The regional health service is putting out its next tender for above-knee prostheses, and we have no knee joint to bid with. We need a purely mechanical one, with no battery or motor, for active adults up to 100 kg. It must be steady to stand on, let go easily at the end of a step, and bring the shin forward by itself, also when the wearer changes pace. The fitter sets the bending and straightening speeds separately, on the leg, with ordinary hex keys. It should bend at least 125 degrees. The tender also scores repair, so whatever wears or clogs must be replaceable.

On top it needs the standard male pyramid (17.4 mm across flats at the top, faces at 15 degrees, dome R29.5), with at least 4 mm of fore-and-aft adjustment. Below, it grips the usual 30 mm tube, at least 24 mm inside, over 25 mm or more. The cosmetic cover leaves room for 235 mm of height, 65 of width and 90 front to back. Keep it under 1.1 kg. It has to pass ISO 10328: proof loads of 2,240 N on the heel, 52 mm ahead of the tube's axis and 50 to the side at the knee, and 2,013 N on the toe, 72 ahead and 35 to the side, then three million cycles. Kneeling puts 150 N m on the fully bent knee. It will see rain and sweat.

We expect to sell 800 a year, and each should cost us under 250 dollars complete. We have our own mills, lathes and an assembly room. Foundries, forges, moulders, sheet-metal shops, spring makers, printing bureaus, heat treaters, grinders and anodisers are all within reach.

## Design

Places are (y, z) in mm from the tube's axis at the socket's mouth, y to the rear and z up, with the knee straight.

**Standing firm, then letting go**

1. *Four pivots, not one.* A single pivot is cheapest. For a steady stance it must lie well behind the load, and it stays there when the wearer wants to bend. I use two side links from (-16, 118) to (-1, 187) and a rear link from (15, 118) to (17, 176). Their lines cross at (21, 287), so the toe load passes 93 mm ahead of the knee's momentary centre. After 20 degrees of bending the crossing has moved to (-20, 208) and that lever is 52 mm. A single pivot 21 mm behind the tube would keep all 93.

2. *What the pivots carry.* With the knee straight, head and rear link act as one piece.
   - Toe load about the lower rear pivot: 2,013 × 87 / 30.3 = 5.8 kN in the two side links together.
   - The lower rear pivot is pulled up with 3.8 kN. Moments on the rear link then give about 4.5 kN on the straight stop and 8.2 kN at the upper rear pivot.
   - The heel load is worst sideways. If the front pivots alone resist it, one bearing takes 5.0 / 2 + 2.24 × 50 / 34.4 = 5.7 kN.
   - Kneeling, bent to 142 degrees: 150 N m / 25.9 mm = 5.8 kN in the side links and at the lower rear pivot. The worst bearing at the upper rear pivot then sees an estimated 6.5 kN.

3. *Needle bearings.* A ball bearing for a 10 mm axle holds 2 to 3.5 kN static. A full-complement drawn-cup needle bearing, 10 x 14 x 10, holds 11 kN, is a cheap bought part and fits a small boss. Each pivot gets two, in one through bore. Bronze thrust washers, picked from lapped grades, set the end play.

**Damping that follows the pace**

4. *Air, not friction or oil.* A friction brake has one setting for all speeds. Oil damps harder, but it must be filled, bled and kept from leaking, which works against both the 250 dollars and the repair score. Air needs no filling. At 10 bar a 26 mm piston gives 1 × 531 mm² = 531 N.

5. *The cylinder lies inside the body.* A separate one behind the barrel, 32 mm outside, would reach y 51 and make the knee 98 mm deep; the limit is 90. The spring's cup hangs down inside the shin tube. Put above the tube, it would add 28 mm and take the height to 252, over the 235.

6. *Guiding the piston.* The clevis link leans 28 degrees when straight, so it pushes the rod sideways with 0.53 of the thrust along the rod. A bush in the cap and a second one round the piston's skirt, about 39 mm lower, share that.

7. *Spring return.* The spring (1.25 N/mm) pushes with 32 N when straight, adjustable from 28 to 37. The piston is lowest, 30.3 mm down, near 105 degrees of bend. Beyond that the spring holds the knee folded.

8. *Two air paths.* Each has a needle and a check ball, and the balls face opposite ways, so one needle sets bending and the other straightening. A needle opens about 0.06 mm² as it leaves its seat, then 0.16 more in each of its first two turns. Ball and seats sit in a cage that screws out for cleaning.

**Two hard stops in one link**

9. *Straight.* A polyurethane pad under the head meets a ledge on the rear link at every step. One degree further on, the metal lug round it lands flat and carries what the proof loads put on the stop beyond the pad's 3 kN.

10. *Fully bent.* At 142 degrees the back of the head's roof lands on the rear link's two walls. The link also needs a window for the clevis link, 14 mm wide, which leaves walls of 3.9 mm. Aluminium is too weak here, so it is hardened stainless 420.

**Weight, width and weather**

11. *Body, head, side links and clevis link in 7075-T6, anodised.* Steel is 2.8 times as dense; body and head alone would take about the whole 1.1 kg.

12. *Countersunk link screws.* The width is 45 + 2 × (0.5 + 6 + 0.5) = 59 mm. Ordinary M6 cap heads, 6 mm high, would make it 70.

13. *Water.* Washers and links cover the front bearings and bonded stainless covers shut the outer ends of the rear ones. The recess round the rod drains to the rear.

14. *Ends.* The pyramid is stainless 420 on a key that slides 5 mm. One M10 bolt of class 10.9 holds it. The split socket is bored 30.03 mm, because anodising takes about 0.025, and closes with two M6 screws, 13 mm apart; one would press with half the force.

**Making 800 a year**

- Body and head: milled from block. 7075 is a wrought alloy, and a forging would need the same bores cut, besides its dies. Bearing bores run right through; slanting holes start in spot faces or are drilled in jigs.
- Side links and clevis link: milled.
- Rear link: investment cast, because its window and hubs are slow to mill in stainless. Ledge and bores are finished afterwards.
- Pyramid, axles, rod, piston, cap, cup and brass valve pieces: turned. Axles and rod are hardened and ground.
- Washers and covers: laser cut. Bumpers: moulded. Springs: coiled.
- Bought: bearings, the two lined bushes, seals, balls, dowels and screws.

There are no cables or hoses; the air runs in drilled galleries.

**Assembly and service**

1. Press the balls into the cross drillings; fit cages, needles and retainers; press in the body's bearings.
2. Join cap, rod and piston, push them up the bore and lock the cap with two M3 screws.
3. Screw in the cup with its sleeve, seat and spring.
4. Fit the rear link on its lower axle and pin the clevis link to the rod.
5. Fit the head with bearings, bumpers and pyramid; add its rear axle and the crank pin.
6. Push in the front axles, add washers, and press and screw on the side links.

A 2.5 mm key reaches both needles from above, at the back. Retainers and cages come out with a 4 mm key. The stop pad can be replaced. Rear bearing covers are prised off and renewed, and bearings need a press.

**Check against the brief**

- Steady to stand on, easy to let go: to be tested with wearers; the toe load's lever falls from 93 to 52 mm in 20 degrees.
- Bend of 125 degrees: met, 142.
- Height, width, depth: met; 224 of 235, 59 of 65 over the screw heads, and about 79 of 90 mm.
- Mass under 1.1 kg: not shown yet. I specify 0.995 kg, but that is an estimate and only 0.105 below the limit; it must be weighed. The socket's lowest 13 mm and the second clamp screw take about 0.035 kg of it.
- Pyramid, and 4 mm of adjustment: met as drawn; 17.4 mm across flats at the top, faces at 15 degrees, dome R29.5, and a slide of 5 mm.
- Tube of 24 mm inside: met; the cup that hangs in it is 23 mm across, which leaves (24 - 23) / 2 = 0.5 mm all round.
- Tube grip of 25 mm: met as a clamped length, 28.2 mm. The tube sits 41 deep, but by estimate the socket's upper 12 mm hardly spring and only guide it. The mouth's chamfer takes another 0.8, so 41 - 12 - 0.8 = 28.2 mm is clamped. A socket 13 mm shorter would clamp only 15.2, and a slipping tube can throw the wearer. The web between socket and clamp screws is only just over 0.7 mm. How hard the clamp grips has to be tested before anyone walks on it.
- Separate settings with hex keys: met. Past about two turns the pin's chamfered tip leaves its seat and the opening grows fast, so the last turn is coarse.
- Shin returns by itself, at changing pace: to be tested. At 90 degrees, a normal chair, the spring still pushes the shin forward.
- Spring preload: set from below with a 3 mm key, so the tube must come off.
- Proof loads: to be tested. The front bearings see 5.7 of 11 kN; the head's rear bearing rings are estimated at 300 MPa against a yield of about 500.
- Three million cycles: to be tested. The same rings use an estimated 0.8 of their fatigue allowance.
- Kneeling, 150 N m: to be tested. The root of the rear link's ledge is the weak spot, at an estimated 620 MPa against 780.
- Rain and sweat: to be tested.
- Replaceable wearing pieces: met for bearings, bushes, seals, valves and stop pad, with the press and new covers named above; missed for the cylinder's wall, which is the body itself; a sleeve that passes the cup's thread could be only (27 - 26) / 2 = 0.5 mm thick. So I offer the body, with its bearings and balls pressed in, as a spare part; its price has still to be worked out, and the health service must be asked whether it accepts a whole body as the repair. Until it does, this stays a miss.
- 250 dollars: not costed. Quotes for bought pieces and outside work, and our own machining and assembly hours, have to be added up for 800 a year before we bid. Air damping, bought bearings and one body that is also cylinder and clamp serve it.

design.py (build123d, millimetres) builds the pieces and their assembly, and ends with product, the parts list, where each made piece names the folder of its shop programs. Its other words: bodies: what moves as one, the first standing still; joins: how the copies of a body hold; joints: a tree, each at 0 in the pose drawn; holds_by: the pair that keeps a setting, or hand, or load; stops: copies that meet at the end of a range; loops: pins that close a linkage; followers: pushed along until they touch; springs: their two ends; order: each copy with the way it comes from, and how far; show: about six seconds of the product at work; stands: false if it is held, hung or bolted down; mounted: what a wall, door or bench holds; comes_out: pulls right out; bends: pressed aside as the other moves; part_of: the larger machine; carries: the load of its use; yearly: how many are made in a year; spec: the ratings, loads, sizes and flows of such a product; drives: what moves each axis; tolerances: datums, sizes and fits that matter, by piece. Part 1 of 2:

FILE: design.py
"""Four-bar pneumatic prosthetic knee. x runs across, y to the rear, z up; the knee stands straight."""
import functools
import math

from build123d import *


# ---- Linkage: pivots as (y, z) ----
A = (-16, 118)  # lower front
B = (-1, 187)  # upper front
D = (15, 118)  # lower rear
F = (0, 137.3)  # rod pin
HEAD_LEAN = 3  # the pyramid's plane stands at 87 degrees
HEAD_C = (18.5, -10)  # upper rear pivot, from B along and square to the head's top
HEAD_E = (26.3, -1)  # crank pin of the clevis link, likewise
FLEXION = 142
OVERRUN = 1  # how far past straight the bumper gives before its lug lands

# ---- Pivots ----
HALF = 22.5  # half width of body and head
WASHER_ROOM, WASHER_T, WASHER_PLAY = 0.5, 0.45, 0.3  # thrust washers; each lies against its link
WASHER_SHEET = 0.61  # they are lapped from this to 0.35 ... 0.55, in grades of 0.02, and picked for 0.06 to 0.1 of end play
FRONT_WASHER_D, REAR_WASHER_D = 18, 16
AXLE_D, BEARING_D, BEARING_L = 10, 14, 10
CUP_SUNK = 0.3  # the front bearings lie behind washer and link
COVER_D, COVER_T, COVER_SEAT_D, COVER_SEAT = 15.4, 0.61, 15.5, 0.65  # bonded covers shut the rear bearings and their grease in
AXLE_UNDER, PRESS = 0.01, 0.03  # slip fit of the axles; interference of bearings, bushes, hub and sleeve
LIGHT_PRESS = 0.02  # of the front axles in the side links, and of the valve seats
AXLE_SEAT = 3.5  # how deep a front axle sits in a side link
AXLE_THREAD, AXLE_MOUTH = 15.5, 7.6  # M6 in both ends of a front axle, countersunk to clear the screw's head
AXLE_SKIN = 0.5  # a front axle is induction hardened from outside, between the side links; threads, core and ends stay soft and tough
AXLE_GROOVE_D, AXLE_GROOVE_W, AXLE_HOLE, AXLE_SHORT = 9.2, 4, 5, 0.25  # a rear axle is hollow, has a groove for its set screw and ends short of the covers
BUSH_PLAY = 0.06  # an eye bush closes by 0.02 as it is pressed in
PIN_D, BUSH_D, EYE_W, EYE_R, TONGUE_W = 4, 5.5, 6, 5, 5.6
PIN_HOLE = 3.99  # 0.004 to 0.022 tight on a dowel of 4 m6, which the ears bear without yielding
LEAD, PIN_LEAD, PLUG_LEAD = 0.4, 0.3, 0.15  # lead-in of bores and shafts
SEAL_LEAD, SEAL_EDGE = 20, 0.5  # angle of the cones that lead the seals into the cylinder and the valves' bores, and the radius where they meet them
TAP_LEAD, TAP_ROOM = 2.5, 1.5  # pitches that the body's taps go past the last full turn of what is screwed in, and the cores past the taps

# ---- Body ----
BOSS_R, REAR_BOSS_R, BOSS_EDGE, LANDING_END = 11, 10, 1, 7
BODY_TOP = A[1] + BOSS_R
BARREL_R, BARREL_HALF = 21.2, 20.8  # round about the tube, with two flats
BARREL_BACK = 19.5
FLARE_TOP = 115.5
RIB_HALF, RIB_BLEND, RIB_EDGE = 10, 2.5, 1.5  # valve rib
# z, half width, front and rear edge of the flat side, front of the barrel, root of the rib
BARREL = [(69, BARREL_HALF, -math.sqrt(BARREL_R ** 2 - BARREL_HALF ** 2), 9, -BARREL_R, 16),
          (77, 20.85, -4.4, 9.2, -21.2, 16),
          (85, 21, -6, 10.2, -21.25, 16.3),
          (93, 21.35, -9.7, 12.6, -21.5, 17.3),
          (101, 21.95, -15.6, 16.6, -22.2, 19.5),
          (108, 22.7, -21, 21.2, -23.2, 22.6),
          (FLARE_TOP, 23.6, -23.3, 27, -24, 27.2)]
BOSS_BLEND, FLARE_EDGE = 3, 1.5
TUBE_D, SOCKET_LOW, SOCKET_TOP = 30, 0, 42.5  # socket for the 30 mm modular prosthetic tube
SOCKET_COAT = 0.03  # the socket is bored larger by what the hard anodising takes from it
SOCKET_D = TUBE_D + SOCKET_COAT
CLAMP, LUG_R, LUG_SLOPE, LUG_TAPER, LUG_TIP = (-19, 20), 7, 10, 16, 14.4  # tube clamp and its upper screw
CLAMPS = [CLAMP, (CLAMP[0], SOCKET_LOW + LUG_R)]  # two M6 screws close it
LUG_EDGE, LUG_BLEND, CLAMP_SEAT, CLAMP_BORE, CLAMP_HOLE = 1.2, 2.5, 13.5, 10.6, 6.6
SLIT_W, SLIT_TOP, SLIT_HOLE = 2.5, 39.5, 4  # the clamp's slit
PAD_W, PAD_TOP, PAD_HIGH, PAD_SLOPE = 7.6, 46, 0.5, 40  # raised pad round the slit
POCKET_FRONT, POCKET_FLOOR, POCKET_R = -7, 109.5, 3.3  # room for the rear link
NOTCH_W, NOTCH_FRONT, NOTCH_FLOOR = 5.2, -12, 125  # the two notches ahead of the rear link
LOCK_Z, LOCK_ANGLE = 103, 32  # the two screws that lock the cap
LOCK_SPOT_D, LOCK_SPOT_AT = 3.5, 23.5  # each lies flush in a spot face, so far from the cylinder's axis
DRAIN_D, DRAIN_Z, DRAIN_ANGLE = 2.5, 99.2, 52  # water leaves the cap's recess through its groove and the body's rear flanks
DRAIN_SPLAY, DRAIN_FALL = 18, 18  # the drains run square to those flanks

# ---- Cylinder ----
# Rod, piston, cap, spring and cup, all inside the body but for the rod's upper end
BORE, BORE_TOP, ROOF_HOLE = 26, 106.5, 20
CUP_THREAD, CUP_THREAD_END = 28, 47.3  # M28 x 1, and where the cup's last full turn lies
CUP_TAPPED, CUP_CORE_TOP = CUP_THREAD_END + TAP_LEAD, CUP_THREAD_END + TAP_LEAD + TAP_ROOM
ROD_D, ROD_END, COLLAR_D, COLLAR_LOW, COLLAR_TOP, EYE_ROOT_D, EYE_BLANK_D = 8, 76.2, 10.5, 129.5, 131.3, 9.2, 11.8
ROD_UNDER, ROD_THREAD, ROD_DRILLED = 0.03, 10.2, 12.5  # running fit in its bush; M4 for the piston
CAP_FLOOR, CAP_LOW, CAP_BOSS_D, CAP_BOSS_LOW, CAP_RING_Z = 98.2, 94, 15, 87.8, 95.8
LOCK_GROOVE_D, LOCK_GROOVE_LOW, LOCK_GROOVE_TOP, CAP_DRAIN_L = 23, 97.8, LOCK_Z + 1.6, 2
ROD_BUSH_D, ROD_BUSH_L = 10, 6  # it lies under the rod's seal, in the cylinder's grease
ROD_SEAL_D, ROD_SEAL_W, ROD_SEAL_Z, WIPER_HOLE = 12, 3, 95.9, 9.8
HEADROOM = 2.7  # between piston and cap when straight; the overrun takes 1.1 of it
PISTON_TOP, PISTON_DISH = CAP_LOW - HEADROOM, CAP_BOSS_LOW - HEADROOM
PISTON_D, CROWN_LOW, PISTON_RING_Z, PISTON_GROOVE_D, PISTON_GROOVE_W = 25.7, 86.8, 89.2, 21, 2.3
SKIRT_D, SKIRT_UNDER, SKIRT_ID, SKIRT_LOW, VENT_D, VENT_Z = 20, 0.08, 18.4, 48.2, 3, 80.5  # the skirt runs in the cup, 39 below the rod's bush
SKIRT_BUSH_D, SKIRT_BUSH_L = 22, 10
PISTON_DISH_D, PISTON_LOW, HUB_D, HUB_LOW, PISTON_HOLE = 16.4, 82.6, 12, 74.2, 4.5  # the air cushion reaches about 10 bar with its valve shut
HUB_FLANGE_D, HUB_FLANGE_T = 19.4, 0.8
PLUG_FIT, CAP_HOLE = BORE - 0.08, ROD_D + 0.3
STATIC_GROOVE_D, GROOVE_W = 23.6, 2  # for cords of 1.5
CUP_TOP, CUP_RING_Z, CUP_FLANGE_D, CUP_FLANGE_LOW = 55.7, 53.5, 29.6, 41
CUP_RELIEF_D, CUP_RELIEF_W = 26.5, 1.6
SEALING_RING = (7.9, 4.2, 1)  # DIN 7603, under the piston's screw
CUP_OD, CUP_ID, CUP_FLOOR, CUP_LOW, CUP_HEX, CUP_HEX_TOP = 23, 20.6, 17.2, 13.2, 19, 16
PRELOAD_D, PRELOAD_L, PRELOAD_HEAD_D, PRELOAD_PITCH = 4, 12, 7, 0.7
PRELOAD_TRAVEL, PRELOAD_SET = 7, 3.5  # ten turns lift the seat from the cup's floor until the screw's head lands; it is shipped at five
SLEEVE_D, SLEEVE_SPIGOT_D, SLEEVE_BORE, SLEEVE_SHOULDER, SLEEVE_TOP, SLEEVE_RING_Z, SLEEVE_GROOVE_D = 11, 9.5, 7.5, 24.5, 29.3, 27.2, 8.7
SEAT_D, SEAT_T, SEAT_BORE, POST_D, POST_ROOF = 17.8, 1.2, 11.1, 13.8, 1.5  # the seat is a hat over the sleeve
SPRING_D, SPRING_WIRE, SPRING_COILS, SPRING_FREE = 17.6, 1.6, 13, 86.5  # 1.25 N/mm: 28 to 37 N when straight, 32 as shipped, and 38 more at the dead centre

# ---- Air valves ----
# Depths run down the rear rib from its top face
VALVE_X, VALVE_MOUTH, VALVE_LEAN, VALVE_WALL = 4.7, (26.5, 108.5), 10, 5.5
VALVE_D, VALVE_BORE, NEEDLE_SEAT = 8, 6.5, 26  # M8 x 1
GALLERY_D, GALLERY_END = 5.3, 51
PORTS, PORT_D, PORT_L, PORT_BALL, PORT_BALL_AT = [(22.4, 21), (50.5, -25)], 1.97, 13.1, 2, 4.6  # depth and rise of the upper and the lower port
PORT_SPOT_D, PORT_SPOT_AT = 3, 5.3  # each port starts in a spot face, so far from its valve's axis
NEEDLE_PIN_D, NEEDLE_TAPER, NEEDLE_STEM_D = 1.98, 1.5, 3  # the pin opens 0.16 mm2 a turn; the cone above it shuts
NEEDLE_TIP, NEEDLE_LAND, NEEDLE_RING = 2.5, 5, 6.5  # lengths from the seat
NEEDLE_LEAD = 0.3  # fully open, the pin is out of its seat; this chamfer leads it back in
NEEDLE_THREAD, NEEDLE_TOP, NEEDLE_KEY, NEEDLE_KEY_DEEP = 14.8, 19.5, 2.5, 3
NEEDLE_TRAVEL, NEEDLE_OPEN = 3, 2  # three turns; it is shipped two turns open
NEEDLE_D, VALVE_GROOVE_D, VALVE_GROOVE_W, RETAINER_KEY = 6.4, 4.9, 1.3, 4
# Each check valve is a cage that a key screws out; its depths run from its top
CAGE_D, CAGE_PITCH, CAGE_HEAD_D, CAGE_NOSE_D, CAGE_KEY = 6, 0.75, 6.3, 5, 4
CAGE_KEY_DEEP, CAGE_SEAT, CAGE_HEAD, CAGE_RELIEF, CAGE_THREAD_END, CAGE_L = 2, 2.5, 3, 4.3, 8.3, 15.6
CHAMBER_D, CHAMBER_TOP = 3.5, 6.1
VALVE_SEAT_L, VALVE_SEAT_RIM, VALVE_SEAT_HOLE, VALVE_SEAT_MOUTH = 3, 0.8, 2, 2.5
CHECK_BALL, CHECK_LIFT, CHECK_SPRING_D, CHECK_WIRE, CHECK_COILS, CHECK_FREE = 3, 1, 2.8, 0.18, 11, 5.6  # the balls open at 0.07 bar

# ---- Head: (y, z) from B ----
HEAD_TOP, HEAD_BACK, HEAD_BACK_R, CHEEK_R = 14.6, 5.6, 2, 9.7
NOSE_Y, NOSE_R, NOSE_DRAFT, NOSE_CORNER = -46.5, 32, 10, 3
BROW, CHIN, CHIN_R, HEAD_EDGE = (-50, 9.2), (-31, -2.3), 8, 1
ROOF_HALF, ROOF_LOW, ROOF_BLEND = 14, 6, 3.3  # roof behind the side links
ROOF_REACH = 22.5  # the flexion stop: the roof's back lands on the rear link out to here from their pivot, 290 MPa at 150 N m
THROAT, KEY_HOLE = 9.3, 4.4  # room for the rear link, and the way to its upper set screw
KEY_SPOT_D, KEY_SPOT_Y = 4, -4.8  # a spot blunts the edge where that way runs out of the underside
PIN_WAY = 5.8  # the cheeks are pierced in line with the crank pin, for reamer and punch
EAR_HALF, EAR_EYE_R, EAR_ROOT = 19, 6, 0.76  # an ear on each cheek rings the rear bearing and that way; the side links' pads pass outside it
EAR_R, EAR_SHIFT = 12, (1, 0.7)  # its round lies behind and above the bearing's axis; its lowest rim stands out under the cheek
EAR_FRONT, EAR_TOP = 10.5, 14  # where it grows out of the head's underside and out of its back
STOP_HALF, STOP_FRONT, STOP_EDGE = 10.2, -1.5, 0.5  # the lug over the rear link's ledge
LEDGE_DROP, STOP_HEEL = 7.2, 0.7  # lug and ledge lie equally far below their pivot and so land flat; the lug's heel clears the ledge's root
BUMPER_W, BUMPER_L, BUMPER_Y, BUMPER_DEEP = 15, 4.2, 4.4, 3.8  # the seat of the bumper's foot
BULGE_DEEP, BULGE_WALL, BULGE_REAR_WALL, BULGE_R, BUMPER_ROOT = 2, 1.8, 2.2, 2.1, 0.76  # the wider room in which it bulges; pressed flat, it fills 83 % of both
BUMPER_OUT, BUMPER_FOOT, BUMPER_GRIP, BUMPER_DRAFT = 0.65, 1.2, 0.1, 3  # it takes about 3 kN, the peak of a step, and 0.9 J; the lug carries what is more
PLUG_X, PLUG_REACH, PLUG_D, PLUG_DEEP, PLUG_OUT = 8, 18.5, 3, 4, 1  # flexion bumpers: they hold the spring's push, and sink in under more
PYRAMID_Y, SLIDE, SLIDE_PLAY = -21.7, 5, 0.1
KEY_W, KEY_L, KEY_H, KEY_R, KEYWAY_DEEP = 14, 29, 6, 3.3, 6.5  # the pyramid's key
BOLT_SEAT, BOLT_POCKET, BOLT_SLOT = 4, 18.6, 10.5
BOLT_WASHER_D, BOLT_WASHER_T = 18, 1.6  # ISO 7092
KEY_SCREW = (-14.8, 10.8)  # set screw that bears on the key

# ---- Pyramid: the male pyramid of modular prostheses, z from the head's top ----
DOME_D, DOME_RIM, DOME_R, DOME_TOP, DOME_TOP_D = 42.6, 1.6, 29.5, 8.1, 24.6
PYRAMID_H, PYRAMID_AF, PYRAMID_ANGLE, PYRAMID_D, NECK_D, NECK_Z, NECK_R = 20.8, 17.4, 15, 21.4, 17.2, 10, 4
PYRAMID_BAND, PYRAMID_EDGE = 4, 0.8  # its corners are turned straight this far down, and chamfered on top
HOLLOW_D, HOLLOW_DEEP = 34, 3.5  # the dome is hollow on both sides of its key

# ---- Side links: (y, z) from A ----
LINK_T, LINK_R, LINK_EDGE = 6, 10, 0.5
LINK_REAR, LINK_HEEL, LINK_WAIST = 15.6, (12, 10), (54, 22)  # the rear edge; height and radius of its two bends
LINK_KNEE, LINK_SHIN = (-6.8, 64.7, 36), (-6.6, 24, 90)  # the bends of the front edge
PANEL_RIM, PANEL_DEEP, PANEL_CLEAR, PANEL_R = 3.6, 0.8, 9.3, 1.7  # sunken panel outside
FRONT_PAD, FRONT_PAD_HIGH = [(-12, 13.6), (-1, 13.6, 8), (4.3, 15.8, 2), (4.3, 20, 8), (-3.6, 44.3, 1), (-12, 44.3)], 3.2  # raised pads inside
REAR_PAD_FRONT, REAR_PAD_LOW, REAR_PAD_TOP, REAR_PAD_HIGH, REAR_PAD_R, REAR_PAD_EDGE = 9.8, 18.4, 36, 3.6, 1.2, 0.4
LINK_SCREW_D, LINK_SCREW_RIM, LINK_SCREW_PROUD, LINK_SCREW_L, LINK_HOLE = 12, 0.6, 0.5, 16, 7.8  # DIN 7991 M6

# ---- Rear link: (y, z) from D ----
REAR_HALF, WINDOW_HALF, FOOT_R, FOOT_HUB_R, TOP_R, TOP_HUB_R, CAST_R = 11.3, 9, 8, 6.8, 8.5, 6.5, 1
REAR_NOSE, NOSE_EDGE, REAR_EDGE, WINDOW_TOP, REAR_BACK = -15.2, 1.8, 0.5, (-12.8, 33.4), 7
LAND_HALF, LAND_END = 6.5, 11  # above the window the walls are thicker, and their backs are the flexion stop's lands
FORK_HALF, FORK_TOP = 7.4, 28  # the walls are as thick as the clevis link's fork allows, and taper into the lands: 390 MPa at 150 N m, 530 in the window's corners
WINDOW_FLARE = 15  # the window opens to the front, where the walls run out thin
LEDGE_STOCK, LEDGE_ROOT = 0.4, 1.52  # the ledge is milled, from the upper bore
BRIDGE_T, BRIDGE_BACK, WEB_BACK, WEB_T, WEB_TOP, WEB_BLEND = 3, -8.8, 5.5, 2.5, 14, 0.8
SET_C_ANGLE, SET_D_ANGLE, SET_FACE, SET_PAD, SET_REACH, SET_L = 180 - HEAD_LEAN, 35, 9, 7, 11, 4  # set screws of the axles

# ---- Clevis link: (y, z) from F, z toward E ----
FORK_W, UPPER_FORK_W, NECK_W, FORK_PLAY = 14, 12, 10, 0.2
NECK_LOW, NECK_HIGH, LOWER_SLOT, SLOT_SLOPE, UPPER_SLOT = 12, 32, 7.5, 40, 37
CLEVIS_FRONT, CLEVIS_HEEL, CLEVIS_BACK = (0.3, 7.6, 6), (7.4, 11.4, 9), (9.9, 46, 10)

POINT = math.tan(math.radians(31))  # rise of a drill's point over its radius
MIN = (Align.CENTER, Align.CENTER, Align.MIN)
MAX = (Align.CENTER, Align.CENTER, Align.MAX)


# ---- Plane geometry of the linkage ----
def turn(p, angle):
    c, s = math.cos(math.radians(angle)), math.sin(math.radians(angle))
    return p[0] * c - p[1] * s, p[0] * s + p[1] * c


def plus(p, q):
    return p[0] + q[0], p[1] + q[1]


def minus(p, q):
    return p[0] - q[0], p[1] - q[1]


def heading(p):
    return math.degrees(math.atan2(p[1], p[0]))


def on_head(p):
    return plus(B, turn(p, -HEAD_LEAN))


C, E = on_head(HEAD_C), on_head(HEAD_E)
CLEVIS_L, CLEVIS_LEAN = math.dist(E, F), 90 - heading(minus(E, F))


def linkage(flexion):
    """At this flexion: how far the side links lean back, the rear link leans forward and the clevis link rises, and the piston's travel."""
    front, rear = math.dist(A, B), math.dist(C, D)
    base = minus(minus(D, A), turn(minus(C, B), -flexion))
    span = math.hypot(*base)
    angle = heading(base) + math.degrees(math.acos((front ** 2 + span ** 2 - rear ** 2) / (2 * front * span)))
    b = plus(A, turn((front, 0), angle))
    c, e = (plus(b, turn(minus(p, B), -flexion)) for p in (C, E))
    rise = math.degrees(math.asin((e[0] - F[0]) / CLEVIS_L))
    return (heading(minus(B, A)) - angle, heading(minus(c, D)) - heading(minus(C, D)), CLEVIS_LEAN - rise,
            F[1] - e[1] + CLEVIS_L * math.cos(math.radians(rise)))


LINK_BACK = linkage(FLEXION)[0]
STROKE = max(linkage(k)[3] for k in range(FLEXION + 1))
GAP = REAR_HALF + WASHER_ROOM  # half the room between the cheeks
TONGUE_HOLLOW = math.dist(HEAD_C, HEAD_E) - EYE_R
LINK_X = HALF + WASHER_ROOM
FRONT_AXLE_L, REAR_AXLE_L = 2 * (LINK_X + AXLE_SEAT), 2 * (HALF - COVER_SEAT - AXLE_SHORT)
LINK_SEAT_D, LINK_SINK_D = AXLE_D - AXLE_UNDER - LIGHT_PRESS, LINK_SCREW_D + 2 * (LINK_SCREW_RIM - LINK_SCREW_PROUD)
STOP_LOW = HEAD_C[1] - LEDGE_DROP
BUMPER_SEAT, BUMPER_T = STOP_LOW + BUMPER_DEEP, BUMPER_DEEP + BUMPER_OUT
HEEL_HALF, HEEL_Y, HEEL_DEEP = GAP - 1.1, THROAT + PIN_LEAD, STOP_HEEL + PIN_LEAD  # ends and tip of the vee that chamfers the lug's heel
FLARE_DEEP = (WINDOW_HALF - LAND_HALF) / math.tan(math.radians(WINDOW_FLARE))
LEDGE, LEDGE_BACK = C[1] - D[1] - LEDGE_DROP, C[0] - D[0] - TOP_R
FOLDED = FLEXION + linkage(FLEXION)[1] + HEAD_LEAN  # how the rear link lies to the head's top at full flexion
SEAT_DEEP = SLEEVE_SHOULDER + PRELOAD_L - PRELOAD_TRAVEL - CUP_FLOOR
SEAT_LOW = CUP_FLOOR + PRELOAD_SET
SEAT_TOP = SEAT_LOW + SEAT_T
RETAINER_L = NEEDLE_SEAT - NEEDLE_TOP - NEEDLE_TRAVEL
CAGE_TOP = NEEDLE_SEAT - CAGE_SEAT
VALVE_THREAD = NEEDLE_SEAT - NEEDLE_THREAD + TAP_LEAD
VALVE_CORE = VALVE_THREAD + TAP_ROOM  # the lead-in below it ends short of the open needle's seal
CAGE_TAPPED = CAGE_TOP + CAGE_THREAD_END - (CAGE_D - CAGE_NOSE_D) / 2 + TAP_LEAD * CAGE_PITCH
RIB_BACK = VALVE_MOUTH[0] + VALVE_WALL + 1
VALVES = Pos(0, *VALVE_MOUTH) * Rot(-VALVE_LEAN, 0, 0)
# each valve's stepped hole as (diameter, depth)
VALVE_HOLE = [(VALVE_D, VALVE_THREAD), (VALVE_D - 1, VALVE_CORE), (VALVE_BORE, CAGE_TOP + CAGE_HEAD - (VALVE_BORE - CAGE_HEAD_D) / 2 * POINT), (CAGE_D, CAGE_TAPPED), (GALLERY_D, GALLERY_END)]


# ---- Sketch helpers ----
def about(centre, radius):
    """A place in an outline where it wraps round this centre; a negative radius is hollow."""
    return (*centre, 0, radius)


def outline(*places):
    """A face through places listed anticlockwise: corners (u, v), rounded corners (u, v, radius) and about(...)."""
    places = [(*p, 0, 0)[:4] for p in places]
    runs = []
    for p, q in zip(places, places[1:] + places[:1]):
        way = heading(minus(q, p)) - math.degrees(math.asin((q[3] - p[3]) / math.dist(p[:2], q[:2])))
        runs.append([plus(p, turn((0, -p[3]), way)), plus(q, turn((0, -q[3]), way)), way])
    for p, before, after in zip(places, runs[-1:] + runs, runs):
        back = p[2] * abs(math.tan(math.radians(after[2] - before[2]) / 2))
        before[1], after[0] = minus(before[1], turn((back, 0), before[2])), plus(after[0], turn((back, 0), after[2]))
    with BuildSketch() as sketch:
        with BuildLine():
            for run, after in zip(runs, runs[1:] + runs):
                if math.dist(run[0], run[1]) > 1e-6:
                    Line(run[0], run[1])
                if math.dist(run[1], after[0]) > 1e-6:
                    TangentArc(run[1], after[0], tangent=turn((1, 0), run[2]))
        make_face()
    return sketch.face()


def side(x, face):
    """A (y, z) outline on the plane at x."""
    return Plane.YZ.offset(x) * face


def spun(*places):
    """The solid that an (r, z) outline sweeps about z."""
    with BuildPart() as solid:
        revolve(Plane.XZ * outline(*places), Axis.Z)
    return solid.part


def drilling(*steps, lead=LEAD):
    """A stepped hole along z from a chamfered mouth at 0; each step (diameter, depth) ends in a drill's point."""
    places = [(0, -1), (steps[0][0] / 2 + lead, -1), (steps[0][0] / 2 + lead, 0), (steps[0][0] / 2, lead)]
    for (d, depth), (following, _) in zip(steps, [*steps[1:], (0, 0)]):
        places += [(d / 2, depth), (following / 2, depth + (d - following) / 2 * POINT)]
    return spun(*places)


def seal_lead_in(mouth, bore, z):
    """The places of a seal's lead-in, in an outline that narrows from the mouth at z into the bore."""
    return [(mouth / 2, z), (bore / 2, z + (mouth - bore) / 2 / math.tan(math.radians(SEAL_LEAD)), SEAL_EDGE)]


def through(d, half, lead=LEAD):
    """A bore along x between two faces at +-half, chamfered at both."""
    r = d / 2
    return Rot(0, 90, 0) * spun((0, -half), (r + lead, -half), (r, lead - half), (r, half - lead), (r + lead, half), (0, half))


def bearing_bore(covered=False):
    """Right through body or head; at a rear pivot both mouths take a cover."""
    with BuildPart() as bore:
        add(through(BEARING_D - PRESS, HALF - COVER_SEAT * covered))
        if covered:
            with Locations(*pair((0, 0), HALF)):
                Cylinder(COVER_SEAT_D / 2, COVER_SEAT, align=MIN)
    return bore.part


def pair(pivot, x):
    """The left and the right place on a pivot, x from the middle, z pointing inward."""
    return [Pos(hand * x, *pivot) * Rot(0, -90 * hand, 0) for hand in (-1, 1)]


def groove(d, root, middle, width):
    """The places of a groove in an outline that rises along the diameter d."""
    return [(d / 2, middle - width / 2), (root / 2, middle - width / 2), (root / 2, middle + width / 2), (d / 2, middle + width / 2)]


def hexagon(z, across):
    with BuildSketch(Plane.XY.offset(z)) as sketch:
        RegularPolygon(across / 2, 6, major_radius=False)
    return sketch.sketch


# ---- Body ----
def barrel_section(z, half, front_edge, rear_edge, front, root):
    right = [(half, front_edge), (half, rear_edge), (RIB_HALF, root, RIB_BLEND), (RIB_HALF, RIB_BACK)]
    straight = outline(*right, *[(-p[0], *p[1:]) for p in right[::-1]])
    with BuildSketch() as section:
        with BuildLine():
            add(straight.edges().sort_by(Axis.Y)[1:])
            ThreePointArc((-half, front_edge), (0, front), (half, front_edge))
        make_face()
    return Plane.XY.offset(z) * section.face()


def edges_on(part, test):
    """The edges all of whose points pass the test."""
    return [e for e in part.edges() if all(test(e @ t) for t in (0, 0.3, 0.7, 1))]


def mirrored(right):
    """A symmetric outline from the places of its right half, listed upward."""
    return outline(*right, *[(-p[0], *p[1:]) for p in right[::-1]])


def barrel_foot():
    """The straight part of the barrel, with the clamp's lug blended into it."""
    slope, taper = (math.tan(math.radians(a)) for a in (LUG_SLOPE, LUG_TAPER))
    tip, back = CLAMP[0] - LUG_R, LUG_R
    top = CLAMP[1] + LUG_R / math.cos(math.radians(LUG_SLOPE)) + slope * (back - CLAMP[0])
    section, height = barrel_section(*BARREL[0]), BARREL[0][0] - SOCKET_LOW
    with BuildPart() as foot:
        extrude(section, height, dir=(0, 0, -1))
        extrude(side(0, outline(about(CLAMPS[1], LUG_R), (back, SOCKET_LOW), (back, top), about(CLAMP, LUG_R))), TUBE_D, both=True)
        crease = edges_on(foot, lambda p: abs(math.hypot(p.X, p.Y) - BARREL_R) < 0.01 and CLAMP[1] < p.Z < top)
        fillet([e for e in crease if e.center().Y < BARREL[0][2] - 1], LUG_BLEND)
        reach = CLAMP[0] + BARREL_R / 2
        extrude(mirrored([(LUG_TIP - taper, tip - 1), (LUG_TIP + taper * (reach - tip), reach)]), 0.7 * height, both=True, mode=Mode.INTERSECT)
        extrude(section, height, dir=(0, 0, -1))
        rim = edges_on(foot, lambda p: abs(abs(p.X) - LUG_TIP - taper * (p.Y - tip)) < 0.01)
        fillet([e for e in rim if e.center().Y < reach - BARREL_R / 8], LUG_EDGE)
        # nothing stands below the lug's round
        extrude(side(0, outline((tip, SOCKET_LOW - 1), (CLAMP[0], SOCKET_LOW - 1), (CLAMP[0], SOCKET_LOW), about(CLAMPS[1], -LUG_R), (tip, CLAMPS[1][1]))), LUG_TIP - LUG_EDGE, both=True, mode=Mode.SUBTRACT)
    return foot.part


def pivot_outline():
    low = FLARE_TOP - 1
    return outline(about(A, BOSS_R), (0, A[1] - BOSS_R), (D[0], low), (D[0] + REAR_BOSS_R, low), about(D, REAR_BOSS_R), (LANDING_END, BODY_TOP, 2 * BOSS_R))


def barrel_top():
    """The barrel's flare, blended into the block that carries the two lower pivots; one rounded edge runs from the bosses down the flare."""
    with BuildPart() as top:
        loft([barrel_section(*row) for row in BARREL])
        extrude(side(0, pivot_outline()), TUBE_D, both=True)
        Box(2 * HALF, 4 * RIB_BACK, 2 * BODY_TOP, align=MIN, mode=Mode.INTERSECT)
        with Locations((0, D[0] + REAR_BOSS_R + 2 * RIB_BACK, POCKET_FLOOR + 1)):
            Box(2 * HALF + 2, 4 * RIB_BACK, 2 * BOSS_R, align=MIN, mode=Mode.SUBTRACT)
        crease = edges_on(top, lambda p: abs(math.dist((p.Y, p.Z), A) - BOSS_R) < 0.01 and p.Y < A[0] and p.Z < A[1])
        fillet(max(crease, key=lambda e: e.length), BOSS_BLEND)
        fillet(edges_on(top, lambda p: abs(p.X) > HALF - 0.01 and p.Z > BODY_TOP - 0.01), BOSS_EDGE)
        flanks = edges_on(top, lambda p: abs(p.X) > BARREL_HALF - 0.01 and p.Y < 0 and p.Z < LOCK_Z)
        fillet([e for e in flanks if e.length > BOSS_R], FLARE_EDGE)
    return top.part


def rib_back():
    """The two corners, as (y, z), of the rib's sloping back."""
    top = plus(VALVE_MOUTH, turn((VALVE_WALL, 0), -VALVE_LEAN))
    return (BARREL_BACK, top[1] - (top[0] - BARREL_BACK) / math.tan(math.radians(VALVE_LEAN))), top


def rib_trim():
    """What is cut away behind the rib, which runs out into the barrel's back."""
    low, top = rib_back()
    over, half = plus(top, turn((0, 3), -VALVE_LEAN)), RIB_HALF + 0.2
    with BuildPart() as rib:
        extrude(side(0, outline((0, SOCKET_LOW - 2), (BARREL_BACK, SOCKET_LOW - 2), low, over, (0, over[1]))), half, both=True)
        chamfer(edges_on(rib, lambda p: abs(p.X) > RIB_HALF and p.Y > BARREL_BACK - 0.01), RIB_EDGE + 0.2)
    with BuildPart() as trim:
        inner = [minus(p, (RIB_EDGE + 0.4, 0)) for p in ((BARREL_BACK, SOCKET_LOW - 1), low, plus(top, turn((0, 2), -VALVE_LEAN)))]
        extrude(side(0, outline(inner[0], (2 * RIB_BACK, SOCKET_LOW - 1), (2 * RIB_BACK, inner[2][1]), inner[2], inner[1])), half, both=True)
        add(rib.part, mode=Mode.SUBTRACT)
    return trim.part


def valve_places(depth):
    """On the axes of the flexion and the extension valve at this depth, z outward."""
    return [VALVES * Pos(x, 0, -depth) for x in (-VALVE_X, VALVE_X)]


def port_places(out=0):
    """On the axes of the four ports, so far out from where they cross the valves' axes, z outward."""
    return [place * Rot(-90 - rise, 0, 0) * Pos(0, 0, out) for depth, rise in PORTS for place in valve_places(depth)]


def lock_place(hand, radius):
    """On a lock screw's axis at this radius, z outward."""
    return Pos(0, 0, LOCK_Z) * Rot(0, 0, hand * LOCK_ANGLE) * Pos(0, -radius, 0) * Rot(90, 0, 0)


def drain_places():
    """Where the two drains leave the cylinder's wall, z outward."""
    return [Pos(0, 0, DRAIN_Z) * Rot(0, 0, hand * DRAIN_ANGLE) * Pos(0, BORE / 2, 0) * Rot(0, 0, hand * (DRAIN_SPLAY - DRAIN_ANGLE)) * Rot(-90 - DRAIN_FALL, 0, 0)
            for hand in (-1, 1)]


@functools.cache
def body_blank():
    """The body's outer shape."""
    with BuildPart() as blank:
        add(barrel_foot())
        add(barrel_top())
        add(rib_trim(), mode=Mode.SUBTRACT)
        # raised pad round the slit
        with BuildSketch(Plane.XZ.offset(PAD_HIGH + BARREL_R)) as crown:
            with Locations((0, (PAD_TOP + CLAMP[1]) / 2)):
                SlotOverall(PAD_TOP - CLAMP[1], PAD_W, rotation=90)
        extrude(crown.sketch, -3 * PAD_HIGH, taper=PAD_SLOPE - 90)
    return blank.part


def link_pocket():
    return mirrored([(GAP, POCKET_FRONT, POCKET_R), (GAP, 2 * RIB_BACK)])


def notches():
    with BuildSketch() as both:
        with GridLocations(2 * GAP - NOTCH_W, 0, 2, 1):
            SlotOverall(-2 * NOTCH_FRONT, NOTCH_W, rotation=90)
    return both.sketch


def make_body():
    with BuildPart() as body:
        add(body_blank())
        # room for the rear link and the clevis
        extrude(Pos(0, 0, POCKET_FLOOR) * link_pocket(), 2 * BOSS_R, dir=(0, 0, 1), mode=Mode.SUBTRACT)
        extrude(VALVES * (Plane.XZ * mirrored([(GAP, 0, RIB_BLEND), (GAP, VALVE_WALL)])), 2 * VALVE_WALL, both=True, mode=Mode.SUBTRACT)
        extrude(Pos(0, 0, NOTCH_FLOOR) * notches(), BOSS_R, dir=(0, 0, 1), mode=Mode.SUBTRACT)
        # bearing bores
        add(Pos(0, *A) * bearing_bore(), mode=Mode.SUBTRACT)
        add(Pos(0, *D) * bearing_bore(covered=True), mode=Mode.SUBTRACT)
        # tube socket, the cup's thread, cylinder
        tube, core = SOCKET_D / 2, CUP_THREAD / 2 - 0.5
        add(spun((0, SOCKET_LOW), (tube + 2 * LEAD, SOCKET_LOW), (tube, SOCKET_LOW + 2 * LEAD), (tube, SOCKET_TOP), (CUP_THREAD / 2, SOCKET_TOP), (CUP_THREAD / 2, CUP_TAPPED),
                 (core, CUP_TAPPED), *seal_lead_in(2 * core, BORE, CUP_CORE_TOP), (BORE / 2, BORE_TOP),
                 (ROOF_HOLE / 2, BORE_TOP), (ROOF_HOLE / 2, POCKET_FLOOR + 0.5), (0, POCKET_FLOOR + 0.5)), mode=Mode.SUBTRACT)
        # clamp: slit, clearance and counterbore on the left, M6 on the right
        with BuildSketch(Plane.XZ):
            Rectangle(SLIT_W, 2 * SLIT_TOP)
            with Locations((0, SLIT_TOP)):
                Circle(SLIT_HOLE / 2)
        extrude(amount=TUBE_D, mode=Mode.SUBTRACT)
        with Locations(*[Pos(0, *place) * Rot(0, 90, 0) for place in CLAMPS]):
            Cylinder(3, HALF, align=MIN, mode=Mode.SUBTRACT)
            Cylinder(CLAMP_HOLE / 2, HALF, align=MAX, mode=Mode.SUBTRACT)
            with Locations((0, 0, -CLAMP_SEAT)):
                Cylinder(CLAMP_BORE / 2, HALF, align=MAX, mode=Mode.SUBTRACT)
        # M3 lock screws, each in a spot face
        for hand in (-1, 1):
            with Locations(lock_place(hand, 0)):
                Cylinder(1.5, TUBE_D, align=MIN, mode=Mode.SUBTRACT)
            with Locations(lock_place(hand, LOCK_SPOT_AT)):
                Cylinder(LOCK_SPOT_D / 2, BOSS_R, align=MIN, mode=Mode.SUBTRACT)
        with Locations(*drain_places()):
            Cylinder(DRAIN_D / 2, BORE, mode=Mode.SUBTRACT)
        # two air galleries, each with a lead-in for the needle's seal and a port to either chamber
        lead_in = spun((0, VALVE_CORE), *seal_lead_in(VALVE_D - 1, VALVE_BORE, VALVE_CORE), (VALVE_BORE / 2, CAGE_TOP), (0, CAGE_TOP))
        for place in valve_places(0):
            add(place * Rot(180, 0, 0) * drilling(*VALVE_HOLE), mode=Mode.SUBTRACT)
            add(place * Rot(180, 0, 0) * lead_in, mode=Mode.SUBTRACT)
        with Locations(*port_places()):
            Cylinder(PORT_D / 2, 2 * PORT_L, mode=Mode.SUBTRACT)
            with Locations((0, 0, PORT_SPOT_AT)):
                Cylinder(PORT_SPOT_D / 2, VALVE_WALL, align=MIN, mode=Mode.SUBTRACT)
    return body.part


# ---- Head ----
def head_outline():
    return outline((*CHIN, CHIN_R), about(HEAD_C, CHEEK_R), (HEAD_BACK, HEAD_TOP, HEAD_BACK_R), (BROW[0], HEAD_TOP), BROW)


def on_slope(corner, hand, y):
    """The place at y on the straight from this corner of the head to the cheek's round; hand is -1 below it and 1 above."""
    chord = minus(HEAD_C, corner)
    return y, corner[1] + (y - corner[0]) * math.tan(math.radians(heading(chord)) + hand * math.asin(CHEEK_R / math.hypot(*chord)))


def head_blank():
    """The head's outer shape: a drafted round front, cut to its side view, with rounded edges."""
    depth = HEAD_TOP - HEAD_C[1] + CHEEK_R + 1
    with BuildPart() as blank:
        with Locations((0, NOSE_Y + NOSE_R, HEAD_TOP)):
            Cone(NOSE_R - depth * math.tan(math.radians(NOSE_DRAFT)), NOSE_R, depth, align=MAX, rotation=(0, 0, 90))
            Box(2 * NOSE_R, -NOSE_Y, depth, align=(Align.CENTER, Align.MIN, Align.MAX))
        Box(2 * HALF, -3 * NOSE_Y, 3 * depth, mode=Mode.INTERSECT)
        fillet(edges_on(blank, lambda p: abs(p.X) > HALF - 0.01 and p.Y < NOSE_Y + NOSE_R - 1), NOSE_CORNER)
        extrude(side(0, head_outline()), NOSE_R, both=True, mode=Mode.INTERSECT)
        band = [f for f in blank.faces() if abs(f.normal_at().X) < 1e-6 and f.geom_type != GeomType.CONE]
        fillet([e for f in band for e in f.edges() if abs((e @ 0).Y - (e @ 0.5).Y) > 0.01], HEAD_EDGE)
    return blank.part


def ear_outline():
    low, high = ([on_slope(corner, hand, y) for y in (THROAT, root)] for corner, hand, root in ((CHIN, -1, EAR_FRONT), ((HEAD_BACK, HEAD_TOP), 1, EAR_TOP)))
    return outline(low[0], (*low[1], ROOF_BLEND), about(plus(HEAD_C, EAR_SHIFT), EAR_R), about(HEAD_E, EAR_EYE_R), (*high[1], ROOF_BLEND), high[0])


def head_ears():
    """Both ears as one block, rounded where the cheeks rise from it."""
    with BuildPart() as ears:
        Box(2 * EAR_HALF, -3 * NOSE_Y, -3 * NOSE_Y)
        extrude(side(0, head_outline()), EAR_HALF + 2 * EAR_ROOT, both=True)
        fillet(edges_on(ears, lambda p: abs(abs(p.X) - EAR_HALF) < 0.01 and abs(p.Z) < -NOSE_Y), EAR_ROOT)
        extrude(side(0, ear_outline()), HALF, both=True, mode=Mode.INTERSECT)
    return ears.part


def landing(reach):
    """The place on the head that meets the rear link's back at full flexion, so far along it from their pivot."""
    return plus(HEAD_C, turn((D[0] + REAR_BACK - C[0], -reach), FOLDED))


def plug_places():
    """Of the flexion bumpers on the roof's back, z outward."""
    return [Pos(x, *landing(PLUG_REACH)) * Rot(FOLDED + 90, 0, 0) for x in (-PLUG_X, PLUG_X)]


def tongue_outline():
    """The tongue that carries the crank pin is hollow round the rear link's hub."""
    hub, root, top = TONGUE_HOLLOW, landing(PLUG_REACH - 2), landing(PLUG_REACH + 2.5)
    return outline((THROAT, HEAD_C[1] + hub), about(HEAD_C, -hub), about(HEAD_E, EYE_R), (*root, ROOF_BLEND), top, (THROAT, top[1]))


def stop_outline():
    """The lug grows out of the head's sloping underside."""
    start = STOP_FRONT - 2 * ROOF_BLEND
    run_in, root = [on_slope(CHIN, -1, y) for y in (start, STOP_FRONT)]
    return outline(run_in, (*root, ROOF_BLEND), (STOP_FRONT, STOP_LOW, STOP_EDGE), (THROAT, STOP_LOW), (THROAT, HEAD_C[1] + 1), (start, HEAD_C[1] + 1))


def bumper_seat():
    return outline(*[about((end * (BUMPER_W - BUMPER_L) / 2, BUMPER_Y), BUMPER_L / 2) for end in (-1, 1)])


def bulge_room():
    return mirrored([(STOP_HALF - BULGE_WALL, y, BULGE_R) for y in (STOP_FRONT + BULGE_WALL, THROAT - BULGE_REAR_WALL)])


def lug_pocket(shape, depth):
    """A pocket in the lug's face, rounded at the roots of its walls."""
    with BuildPart() as pocket:
        extrude(Pos(0, 0, STOP_LOW + depth) * shape, depth + 1, dir=(0, 0, -1))
        fillet(pocket.edges().group_by(Axis.Z)[-1], BUMPER_ROOT)
    return pocket.part


def lug_heel():
    """The heel's chamfer, which runs out short of the cheeks."""
    tip, wide = STOP_LOW + HEEL_DEEP, 2 * HEEL_DEEP
    with BuildPart() as vee:
        extrude(side(0, outline((HEEL_Y, tip), (HEEL_Y - wide, tip - wide), (HEEL_Y + wide, tip - wide))), HEEL_HALF, both=True)
        with Locations(*[(x, HEEL_Y, tip) for x in (-HEEL_HALF, HEEL_HALF)]):
            Cone(wide, 0, wide, align=MAX)
    return vee.part


def keyway():
    return mirrored([((KEY_W + SLIDE_PLAY) / 2, PYRAMID_Y + end * (KEY_L + SLIDE) / 2, KEY_R) for end in (-1, 1)])


def bolt_slot(d):
    return outline(*[about((0, PYRAMID_Y + end * SLIDE / 2), d / 2) for end in (-1, 1)])

def make_head():
    far, tongue = 2 * HEAD_E[0], TONGUE_W / 2
    with BuildPart() as head:
        add(head_blank())
        add(head_ears())
        # roof over the rear link, the room under it and the tongue
        foot, tip = landing(-HEAD_C[1]), landing(ROOF_REACH)
        extrude(side(0, outline((0, 0), foot, (*tip, STOP_EDGE), (HEAD_BACK, HEAD_TOP), (0, HEAD_TOP))), ROOF_HALF, both=True)
        fillet(edges_on(head, lambda p: abs(turn(minus((p.Y, p.Z), foot), -FOLDED)[0]) < 0.01 and foot[1] < p.Z < tip[1] - 2 * STOP_EDGE and abs(p.X) < ROOF_HALF + 0.01), ROOF_BLEND)
        with BuildSketch(Plane.XZ.offset(-THROAT)):
            add(outline((-GAP, -far), (GAP, -far), (GAP, ROOF_LOW, POCKET_R), (tongue, ROOF_LOW, POCKET_R), (tongue, -1), (-tongue, -1), (-tongue, ROOF_LOW, POCKET_R), (-GAP, ROOF_LOW, POCKET_R)))
        extrude(amount=-far, mode=Mode.SUBTRACT)
        with Locations(Pos(0, *foot) * Rot(FOLDED + 90, 0, 0)):  # the lands run flat from ear to ear
            Box(2 * GAP, far, far, align=MIN, mode=Mode.SUBTRACT)
        with Locations(Pos(0, *HEAD_E) * Rot(0, 90, 0)):
            Cylinder(PIN_WAY / 2, 2 * HALF, mode=Mode.SUBTRACT)
        extrude(side(0, tongue_outline()), tongue, both=True)
        # the extension stop's lug, with the seat of its bumper and room for that to bulge
        extrude(side(0, stop_outline()), STOP_HALF, both=True)
        add(lug_heel(), mode=Mode.SUBTRACT)
        add(lug_pocket(bulge_room(), BULGE_DEEP), mode=Mode.SUBTRACT)
        add(lug_pocket(bumper_seat(), BUMPER_DEEP), mode=Mode.SUBTRACT)
        with Locations(Pos(0, *HEAD_C) * Rot(90, 0, 0)):
            Cylinder(KEY_HOLE / 2, HEAD_C[0] - PYRAMID_Y, align=MIN, mode=Mode.SUBTRACT)
        with Locations((0, KEY_SPOT_Y, HEAD_C[1])):
            Cylinder(KEY_SPOT_D / 2, LEDGE_DROP, align=MAX, mode=Mode.SUBTRACT)
        # the pyramid's keyway, the bolt's slot and the pocket for its washer
        for z, depth, shape in ((HEAD_TOP, KEYWAY_DEEP, keyway()), (HEAD_TOP, far, bolt_slot(BOLT_SLOT)), (BOLT_SEAT, far, bolt_slot(BOLT_POCKET))):
            extrude(Pos(0, 0, z) * shape, depth, dir=(0, 0, -1), mode=Mode.SUBTRACT)
        # bearing bores, the bush's seat, M5 for the key's set screw, holes for the flexion bumpers
        add(bearing_bore(), mode=Mode.SUBTRACT)
        add(Pos(0, *HEAD_C) * bearing_bore(covered=True), mode=Mode.SUBTRACT)
        with Locations(Pos(0, *HEAD_E) * Rot(0, 90, 0)):
            Cylinder(BUSH_D / 2, TONGUE_W, mode=Mode.SUBTRACT)
        add(Pos(HALF, *KEY_SCREW) * Rot(0, -90, 0) * drilling((5, HALF - KEY_W / 2 + 1), lead=PIN_LEAD), mode=Mode.SUBTRACT)
        for place in plug_places():
            add(place * Rot(180, 0, 0) * drilling((PLUG_D, PLUG_DEEP), lead=PLUG_LEAD), mode=Mode.SUBTRACT)
    return head.part


def pyramid_outline():
    """The turned shape above the head: rim, spherical dome, neck, cone and band."""
    rim, top = DOME_D / 2, DOME_TOP_D / 2
    chord = minus((top, DOME_TOP), (rim, DOME_RIM))
    half = math.hypot(*chord) / 2
    corner = plus((rim, DOME_RIM), turn((half, -half ** 2 / math.sqrt(DOME_R ** 2 - half ** 2)), heading(chord)))
    return [(rim, 0, 0.5), (rim, DOME_RIM), (*corner, DOME_R), (top, DOME_TOP), (NECK_D / 2, NECK_Z, NECK_R),
            (PYRAMID_D / 2, PYRAMID_H - PYRAMID_BAND), (PYRAMID_D / 2, PYRAMID_H - PYRAMID_EDGE), (PYRAMID_D / 2 - PYRAMID_EDGE, PYRAMID_H)]


def pyramid_face():
    """What is cut away on one of the pyramid's four sides."""
    floor, far = DOME_TOP + 0.1, DOME_D / 2
    slope = math.tan(math.radians(PYRAMID_ANGLE))
    return outline((far, floor), (far, PYRAMID_H + 1), (PYRAMID_AF / 2 + slope, PYRAMID_H + 1), (PYRAMID_AF / 2 - slope * (PYRAMID_H - floor), floor, NECK_R))


def dome_hollows():
    with BuildSketch() as hollows:
        Circle(HOLLOW_D / 2)
        Rectangle(KEY_W, DOME_D, mode=Mode.SUBTRACT)
        fillet(hollows.vertices().filter_by(lambda v: abs(v.X) < KEY_W), KEY_R)
    return hollows.sketch


def make_pyramid():
    with BuildPart() as pyramid:
        add(spun((0, 0), *pyramid_outline(), (0, PYRAMID_H)))
        for quarter in range(4):
            extrude(Rot(0, 0, 90 * quarter) * side(0, pyramid_face()), DOME_D / 2, both=True, mode=Mode.SUBTRACT)
        with BuildSketch():
            RectangleRounded(KEY_W, KEY_L, KEY_R)
        extrude(amount=-KEY_H)
        chamfer(pyramid.edges().group_by(Axis.Z)[0], LEAD)
        extrude(dome_hollows(), HOLLOW_DEEP, dir=(0, 0, 1), mode=Mode.SUBTRACT)
        # M10 through, with clearance in the key
        add(Pos(0, 0, -KEY_H) * drilling((BOLT_SLOT, KEY_H), (10, KEY_H + PYRAMID_H)), mode=Mode.SUBTRACT)
        add(Pos(0, 0, PYRAMID_H) * Rot(180, 0, 0) * drilling((10, 1), lead=2 * LEAD), mode=Mode.SUBTRACT)
    return pyramid.part


def make_extension_bumper():
    """Its rounded foot is pressed and bonded into the seat; the rest stands free."""
    with BuildPart() as bumper:
        with BuildSketch(Plane.XY.offset(-BUMPER_FOOT)) as widest:
            SlotOverall(BUMPER_W + 2 * BUMPER_GRIP, BUMPER_L + 2 * BUMPER_GRIP)
        extrude(amount=BUMPER_FOOT)
        fillet(bumper.edges().group_by(Axis.Z)[-1], BUMPER_ROOT)
        extrude(widest.sketch, BUMPER_FOOT - BUMPER_T, taper=BUMPER_DRAFT)
    return bumper.part


def make_flexion_bumper():
    """Its taper lets it sink into its hole."""
    foot, tip = PLUG_D / 2 - 0.05, PLUG_D / 2 - 0.35
    with BuildPart() as bumper:
        revolve(Plane.XZ * outline((0, -PLUG_DEEP), (foot, -PLUG_DEEP), (foot, -PLUG_DEEP / 2), (tip, PLUG_OUT, 0.5), (0, PLUG_OUT)), Axis.Z)
    return bumper.part


# ---- Links ----
def link_outline():
    return outline(about((0, 0), LINK_R), (LINK_REAR, *LINK_HEEL), (LINK_REAR, *LINK_WAIST), about(minus(B, A), LINK_R), LINK_KNEE, LINK_SHIN)


def rear_pad():
    """It stays clear of the body at full flexion."""
    r = REAR_PAD_R
    return outline((REAR_PAD_FRONT, REAR_PAD_LOW, r / 2), (LINK_REAR, REAR_PAD_LOW, r), (LINK_REAR, REAR_PAD_TOP, r), (REAR_PAD_FRONT, REAR_PAD_TOP, r / 2))


def link_panel():
    with BuildSketch() as panel:
        offset(link_outline(), -PANEL_RIM)
        with Locations((0, 0), minus(B, A)):
            Circle(PANEL_CLEAR, mode=Mode.SUBTRACT)
        fillet([v for v in panel.vertices() if min(abs(math.dist((v.X, v.Y), p) - PANEL_CLEAR) for p in ((0, 0), minus(B, A))) < 0.01], PANEL_R)
    return panel.face()


def make_right_link():
    sink = LINK_SINK_D / 2
    with BuildPart() as link:
        extrude(side(0, link_outline()), LINK_T)
        chamfer(link.edges().group_by(Axis.X)[-1], LINK_EDGE)
        extrude(side(LINK_T, link_panel()), -PANEL_DEEP, mode=Mode.SUBTRACT)
        extrude(side(0, (outline(*FRONT_PAD) & link_outline()).face()), FRONT_PAD_HIGH, dir=(-1, 0, 0))
        extrude(side(0, rear_pad()), -REAR_PAD_HIGH)
        chamfer(link.edges().group_by(Axis.X)[0], REAR_PAD_EDGE)
        # the axle's seat inside, the screw's countersink outside
        seat, bore = LINK_SEAT_D / 2, LINK_HOLE / 2
        hole = spun((0, 0), (seat + PIN_LEAD, 0), (seat, PIN_LEAD), (seat, AXLE_SEAT), (bore, AXLE_SEAT), (bore, LINK_T - sink + bore), (sink, LINK_T), (0, LINK_T))
        for place in ((0, 0), minus(B, A)):
            add(Pos(0, *place) * Rot(0, 90, 0) * hole, mode=Mode.SUBTRACT)
    return link.part


def make_left_link():
    with BuildPart() as link:
        add(make_right_link())
        mirror(about=Plane.YZ, mode=Mode.REPLACE)
    return link.part


def window_flare():
    """The window's mouth, which follows the walls' leaning front edges."""
    front, top = WINDOW_TOP
    lean, slope = (-FOOT_R - front) / top, math.tan(math.radians(WINDOW_FLARE))
    plan = mirrored([(WINDOW_HALF, front - CAST_R), (WINDOW_HALF, front), (LAND_HALF - 2 * CAST_R * slope, front + FLARE_DEEP + 2 * CAST_R)])
    with BuildPart() as flare:
        extrude(Pos(0, 0, top) * plan, (top + FOOT_R) * math.hypot(1, lean), dir=(0, lean, -1))
        fillet([e for e in flare.edges().group_by(Axis.Z)[-1] if abs(e.center().X) > LAND_HALF], CAST_R)
    return flare.part


def foot_outline():
    """The lower hub, with the pad of its set screw and the web above it."""
    pad = [turn((SET_FACE, k), SET_D_ANGLE) for k in (-3, 3)]
    return outline(about((0, 0), FOOT_HUB_R), (*pad[0], CAST_R), (*pad[1], CAST_R), (WEB_BACK, WEB_TOP, CAST_R), (WEB_BACK - WEB_T, WEB_TOP, CAST_R), (2, FOOT_HUB_R, 2 * CAST_R))


def rear_link_blank(half=REAR_HALF):
    """The casting: two walls, joined by two hubs and by the bridge that carries the bumper's ledge."""
    top = minus(C, D)
    ledge, nose = (LEDGE_BACK, LEDGE + LEDGE_STOCK, LEDGE_ROOT), (REAR_NOSE, LEDGE + LEDGE_STOCK, NOSE_EDGE)
    with BuildPart() as link:
        wall = outline(about((0, 0), FOOT_R), (REAR_BACK, 2 * WEB_TOP, 60), (REAR_BACK, top[1] - LAND_END, TOP_R), about(top, TOP_R), ledge, nose, WINDOW_TOP)
        extrude(side(0, wall), half, both=True)
        with BuildSketch(Plane.XZ):
            add(mirrored([(FORK_HALF, -2 * FOOT_R), (FORK_HALF, FORK_TOP, 2 * FOOT_R), (LAND_HALF, WINDOW_TOP[1] - CAST_R), (LAND_HALF, top[1] + 2 * TOP_R)]))
        extrude(amount=HALF, both=True, mode=Mode.SUBTRACT)
        bridge = outline(WINDOW_TOP, plus(WINDOW_TOP, (BRIDGE_T, 0)), (BRIDGE_BACK, ledge[1]), nose)
        hub = outline(about(top, TOP_HUB_R), (LEDGE_BACK, top[1] + SET_PAD / 2, 2 * CAST_R), (LEDGE_BACK, top[1] - SET_PAD / 2, 2 * CAST_R))
        extrude(side(0, bridge), LAND_HALF, both=True)
        extrude(side(0, hub), LAND_HALF, both=True)
        add(window_flare(), mode=Mode.SUBTRACT)
        extrude(side(0, foot_outline()), WINDOW_HALF, both=True)
        fillet(edges_on(link, lambda p: abs(abs(p.X) - FORK_HALF) < 0.01 and FOOT_R - 1 < p.Z < WEB_TOP + 0.01), WEB_BLEND)
        fillet(edges_on(link, lambda p: abs(abs(p.X) - LAND_HALF) < 0.01 and WINDOW_TOP[0] + BRIDGE_T - 0.01 < p.Y < BRIDGE_BACK + 0.01), CAST_R)
    return link.part


def set_place(centre, angle, radius):
    """On the axis of a rear axle's set screw, z outward."""
    return Pos(0, *centre) * Rot(angle - 90, 0, 0) * Pos(0, 0, radius)


def make_rear_link():
    with BuildPart() as link:
        add(rear_link_blank())
        chamfer(edges_on(link, lambda p: abs(p.X) > REAR_HALF - 0.01), REAR_EDGE)
        extrude(side(0, outline((2 * REAR_NOSE, LEDGE), (LEDGE_BACK, LEDGE, LEDGE_ROOT), (LEDGE_BACK, LEDGE + 2), (2 * REAR_NOSE, LEDGE + 2))), HALF, both=True, mode=Mode.SUBTRACT)
        for centre, angle in (((0, 0), SET_D_ANGLE), (minus(C, D), SET_C_ANGLE)):
            add(Pos(0, *centre) * through(AXLE_D, REAR_HALF), mode=Mode.SUBTRACT)
            with Locations(set_place(centre, angle, 0)):
                Cylinder(2, SET_REACH, align=MIN, mode=Mode.SUBTRACT)  # M4
    return link.part


def make_clevis_link():
    # it is hollow round the rear link's hub, which comes nearest when the knee is pressed past straight
    _, forward, rise, travel = linkage(-OVERRUN)
    hub = turn(minus(plus(D, turn(minus(C, D), forward)), (F[0], F[1] - travel)), CLEVIS_LEAN - rise)
    lower, upper, neck, far = FORK_W / 2, UPPER_FORK_W / 2, NECK_W / 2, 2 * EYE_R
    with BuildPart() as link:
        profile = outline(about((0, 0), EYE_R), CLEVIS_HEEL, CLEVIS_BACK, about((0, CLEVIS_L), EYE_R), about(hub, -TOP_HUB_R - 0.4), CLEVIS_FRONT)
        extrude(side(0, profile), FORK_W / 2, both=True)
        with BuildSketch(Plane.XZ):
            add(mirrored([(lower, -far), (lower, NECK_LOW - lower + neck), (neck, NECK_LOW), (neck, NECK_HIGH), (upper, NECK_HIGH + upper - neck), (upper, CLEVIS_L + far)]))
        extrude(amount=2 * far, both=True, mode=Mode.INTERSECT)
        for place in (Pos(0, 0, LOWER_SLOT) * Rot(180 - SLOT_SLOPE, 0, 0), Pos(0, 0, UPPER_SLOT)):
            with Locations(place):
                Box(EYE_W + FORK_PLAY, 3 * far, 3 * far, align=MIN, mode=Mode.SUBTRACT)
        for z, half in ((0, lower), (CLEVIS_L, upper)):
            add(Pos(0, 0, z) * through(PIN_HOLE, half, PIN_LEAD), mode=Mode.SUBTRACT)
    return link.part


# ---- Axles, washers, bushes ----
def make_front_axle():
    r, half = (AXLE_D - AXLE_UNDER) / 2, FRONT_AXLE_L / 2
    with BuildPart() as axle:
        Cylinder(r, 2 * half)
        chamfer(axle.edges().filter_by(GeomType.CIRCLE), PIN_LEAD)
        for flip in (0, 180):
            add(Rot(flip, 0, 0) * Pos(0, 0, -half) * drilling((6, AXLE_THREAD), (5, half + 1), lead=AXLE_MOUTH / 2 - 3), mode=Mode.SUBTRACT)
    return axle.part


def make_rear_axle():
    d = AXLE_D - AXLE_UNDER
    with BuildPart() as axle:
        revolve(Plane.XZ * outline((0, -REAR_AXLE_L / 2), (d / 2, -REAR_AXLE_L / 2), *groove(d, AXLE_GROOVE_D, 0, AXLE_GROOVE_W), (d / 2, REAR_AXLE_L / 2), (0, REAR_AXLE_L / 2)), Axis.Z)
        ends = axle.edges().filter_by(GeomType.CIRCLE).group_by(Axis.Z)
        chamfer(ends[0] + ends[-1], LEAD)
        Cylinder(AXLE_HOLE / 2, REAR_AXLE_L, mode=Mode.SUBTRACT)
    return axle.part


def ring(outer, inner, length):
    with BuildPart() as part:
        with BuildSketch():
            Circle(outer / 2)
            Circle(inner / 2, mode=Mode.SUBTRACT)
        extrude(amount=length)
    return part.part


def make_front_washer():
    return ring(FRONT_WASHER_D, AXLE_D + WASHER_PLAY, WASHER_T)


def make_rear_washer():
    return ring(REAR_WASHER_D, AXLE_D + WASHER_PLAY, WASHER_T)


def make_bearing_cover():
    with BuildPart() as cover:
        with BuildSketch():
            Circle(COVER_D / 2)
        extrude(amount=COVER_T)
    return cover.part


def eye_bush_outline():
    inner, outer, half = (PIN_D + BUSH_PLAY) / 2, (BUSH_D + PRESS) / 2, EYE_W / 2
    return [(inner, -half), (outer - 0.15, -half), (outer, 0.5 - half), (outer, half), (inner + 0.2, half), (inner, half - 0.2)]


def make_eye_bush():
    return spun(*eye_bush_outline())


# ---- Cylinder: each piece is drawn at the height at which it sits ----
def rod_outline():
    """The turned shape: shank, collar and the blank of the eye."""
    r, collar, blank = (ROD_D - ROD_UNDER) / 2, COLLAR_D / 2, EYE_BLANK_D / 2
    return [(0, ROD_END), (r - 0.5, ROD_END), (r, ROD_END + 1.5), (r, COLLAR_LOW), (collar, COLLAR_LOW, LEAD), (collar, COLLAR_TOP),
            (EYE_ROOT_D / 2, COLLAR_TOP), (blank, F[1] - 1.5), (blank, F[1] + EYE_R + 0.3), (0, F[1] + EYE_R + 0.3)]


def eye_outline():
    return outline((EYE_ROOT_D / 2 - 0.5, COLLAR_TOP), about(F, EYE_R), (0.5 - EYE_ROOT_D / 2, COLLAR_TOP))


def make_piston_rod():
    with BuildPart() as waste:
        with Locations((0, 0, COLLAR_TOP)):
            Cylinder(EYE_BLANK_D, 3 * EYE_R, align=MIN)
        extrude(side(0, eye_outline()), EYE_W / 2, both=True, mode=Mode.SUBTRACT)
    with BuildPart() as rod:
        add(spun(*rod_outline()))
        add(waste.part, mode=Mode.SUBTRACT)
        add(Pos(0, *F) * through(BUSH_D, EYE_W / 2, LEAD / 2), mode=Mode.SUBTRACT)
        add(Pos(0, 0, ROD_END) * drilling((4, ROD_THREAD), (3.3, ROD_DRILLED), lead=LEAD / 2), mode=Mode.SUBTRACT)
    return rod.part
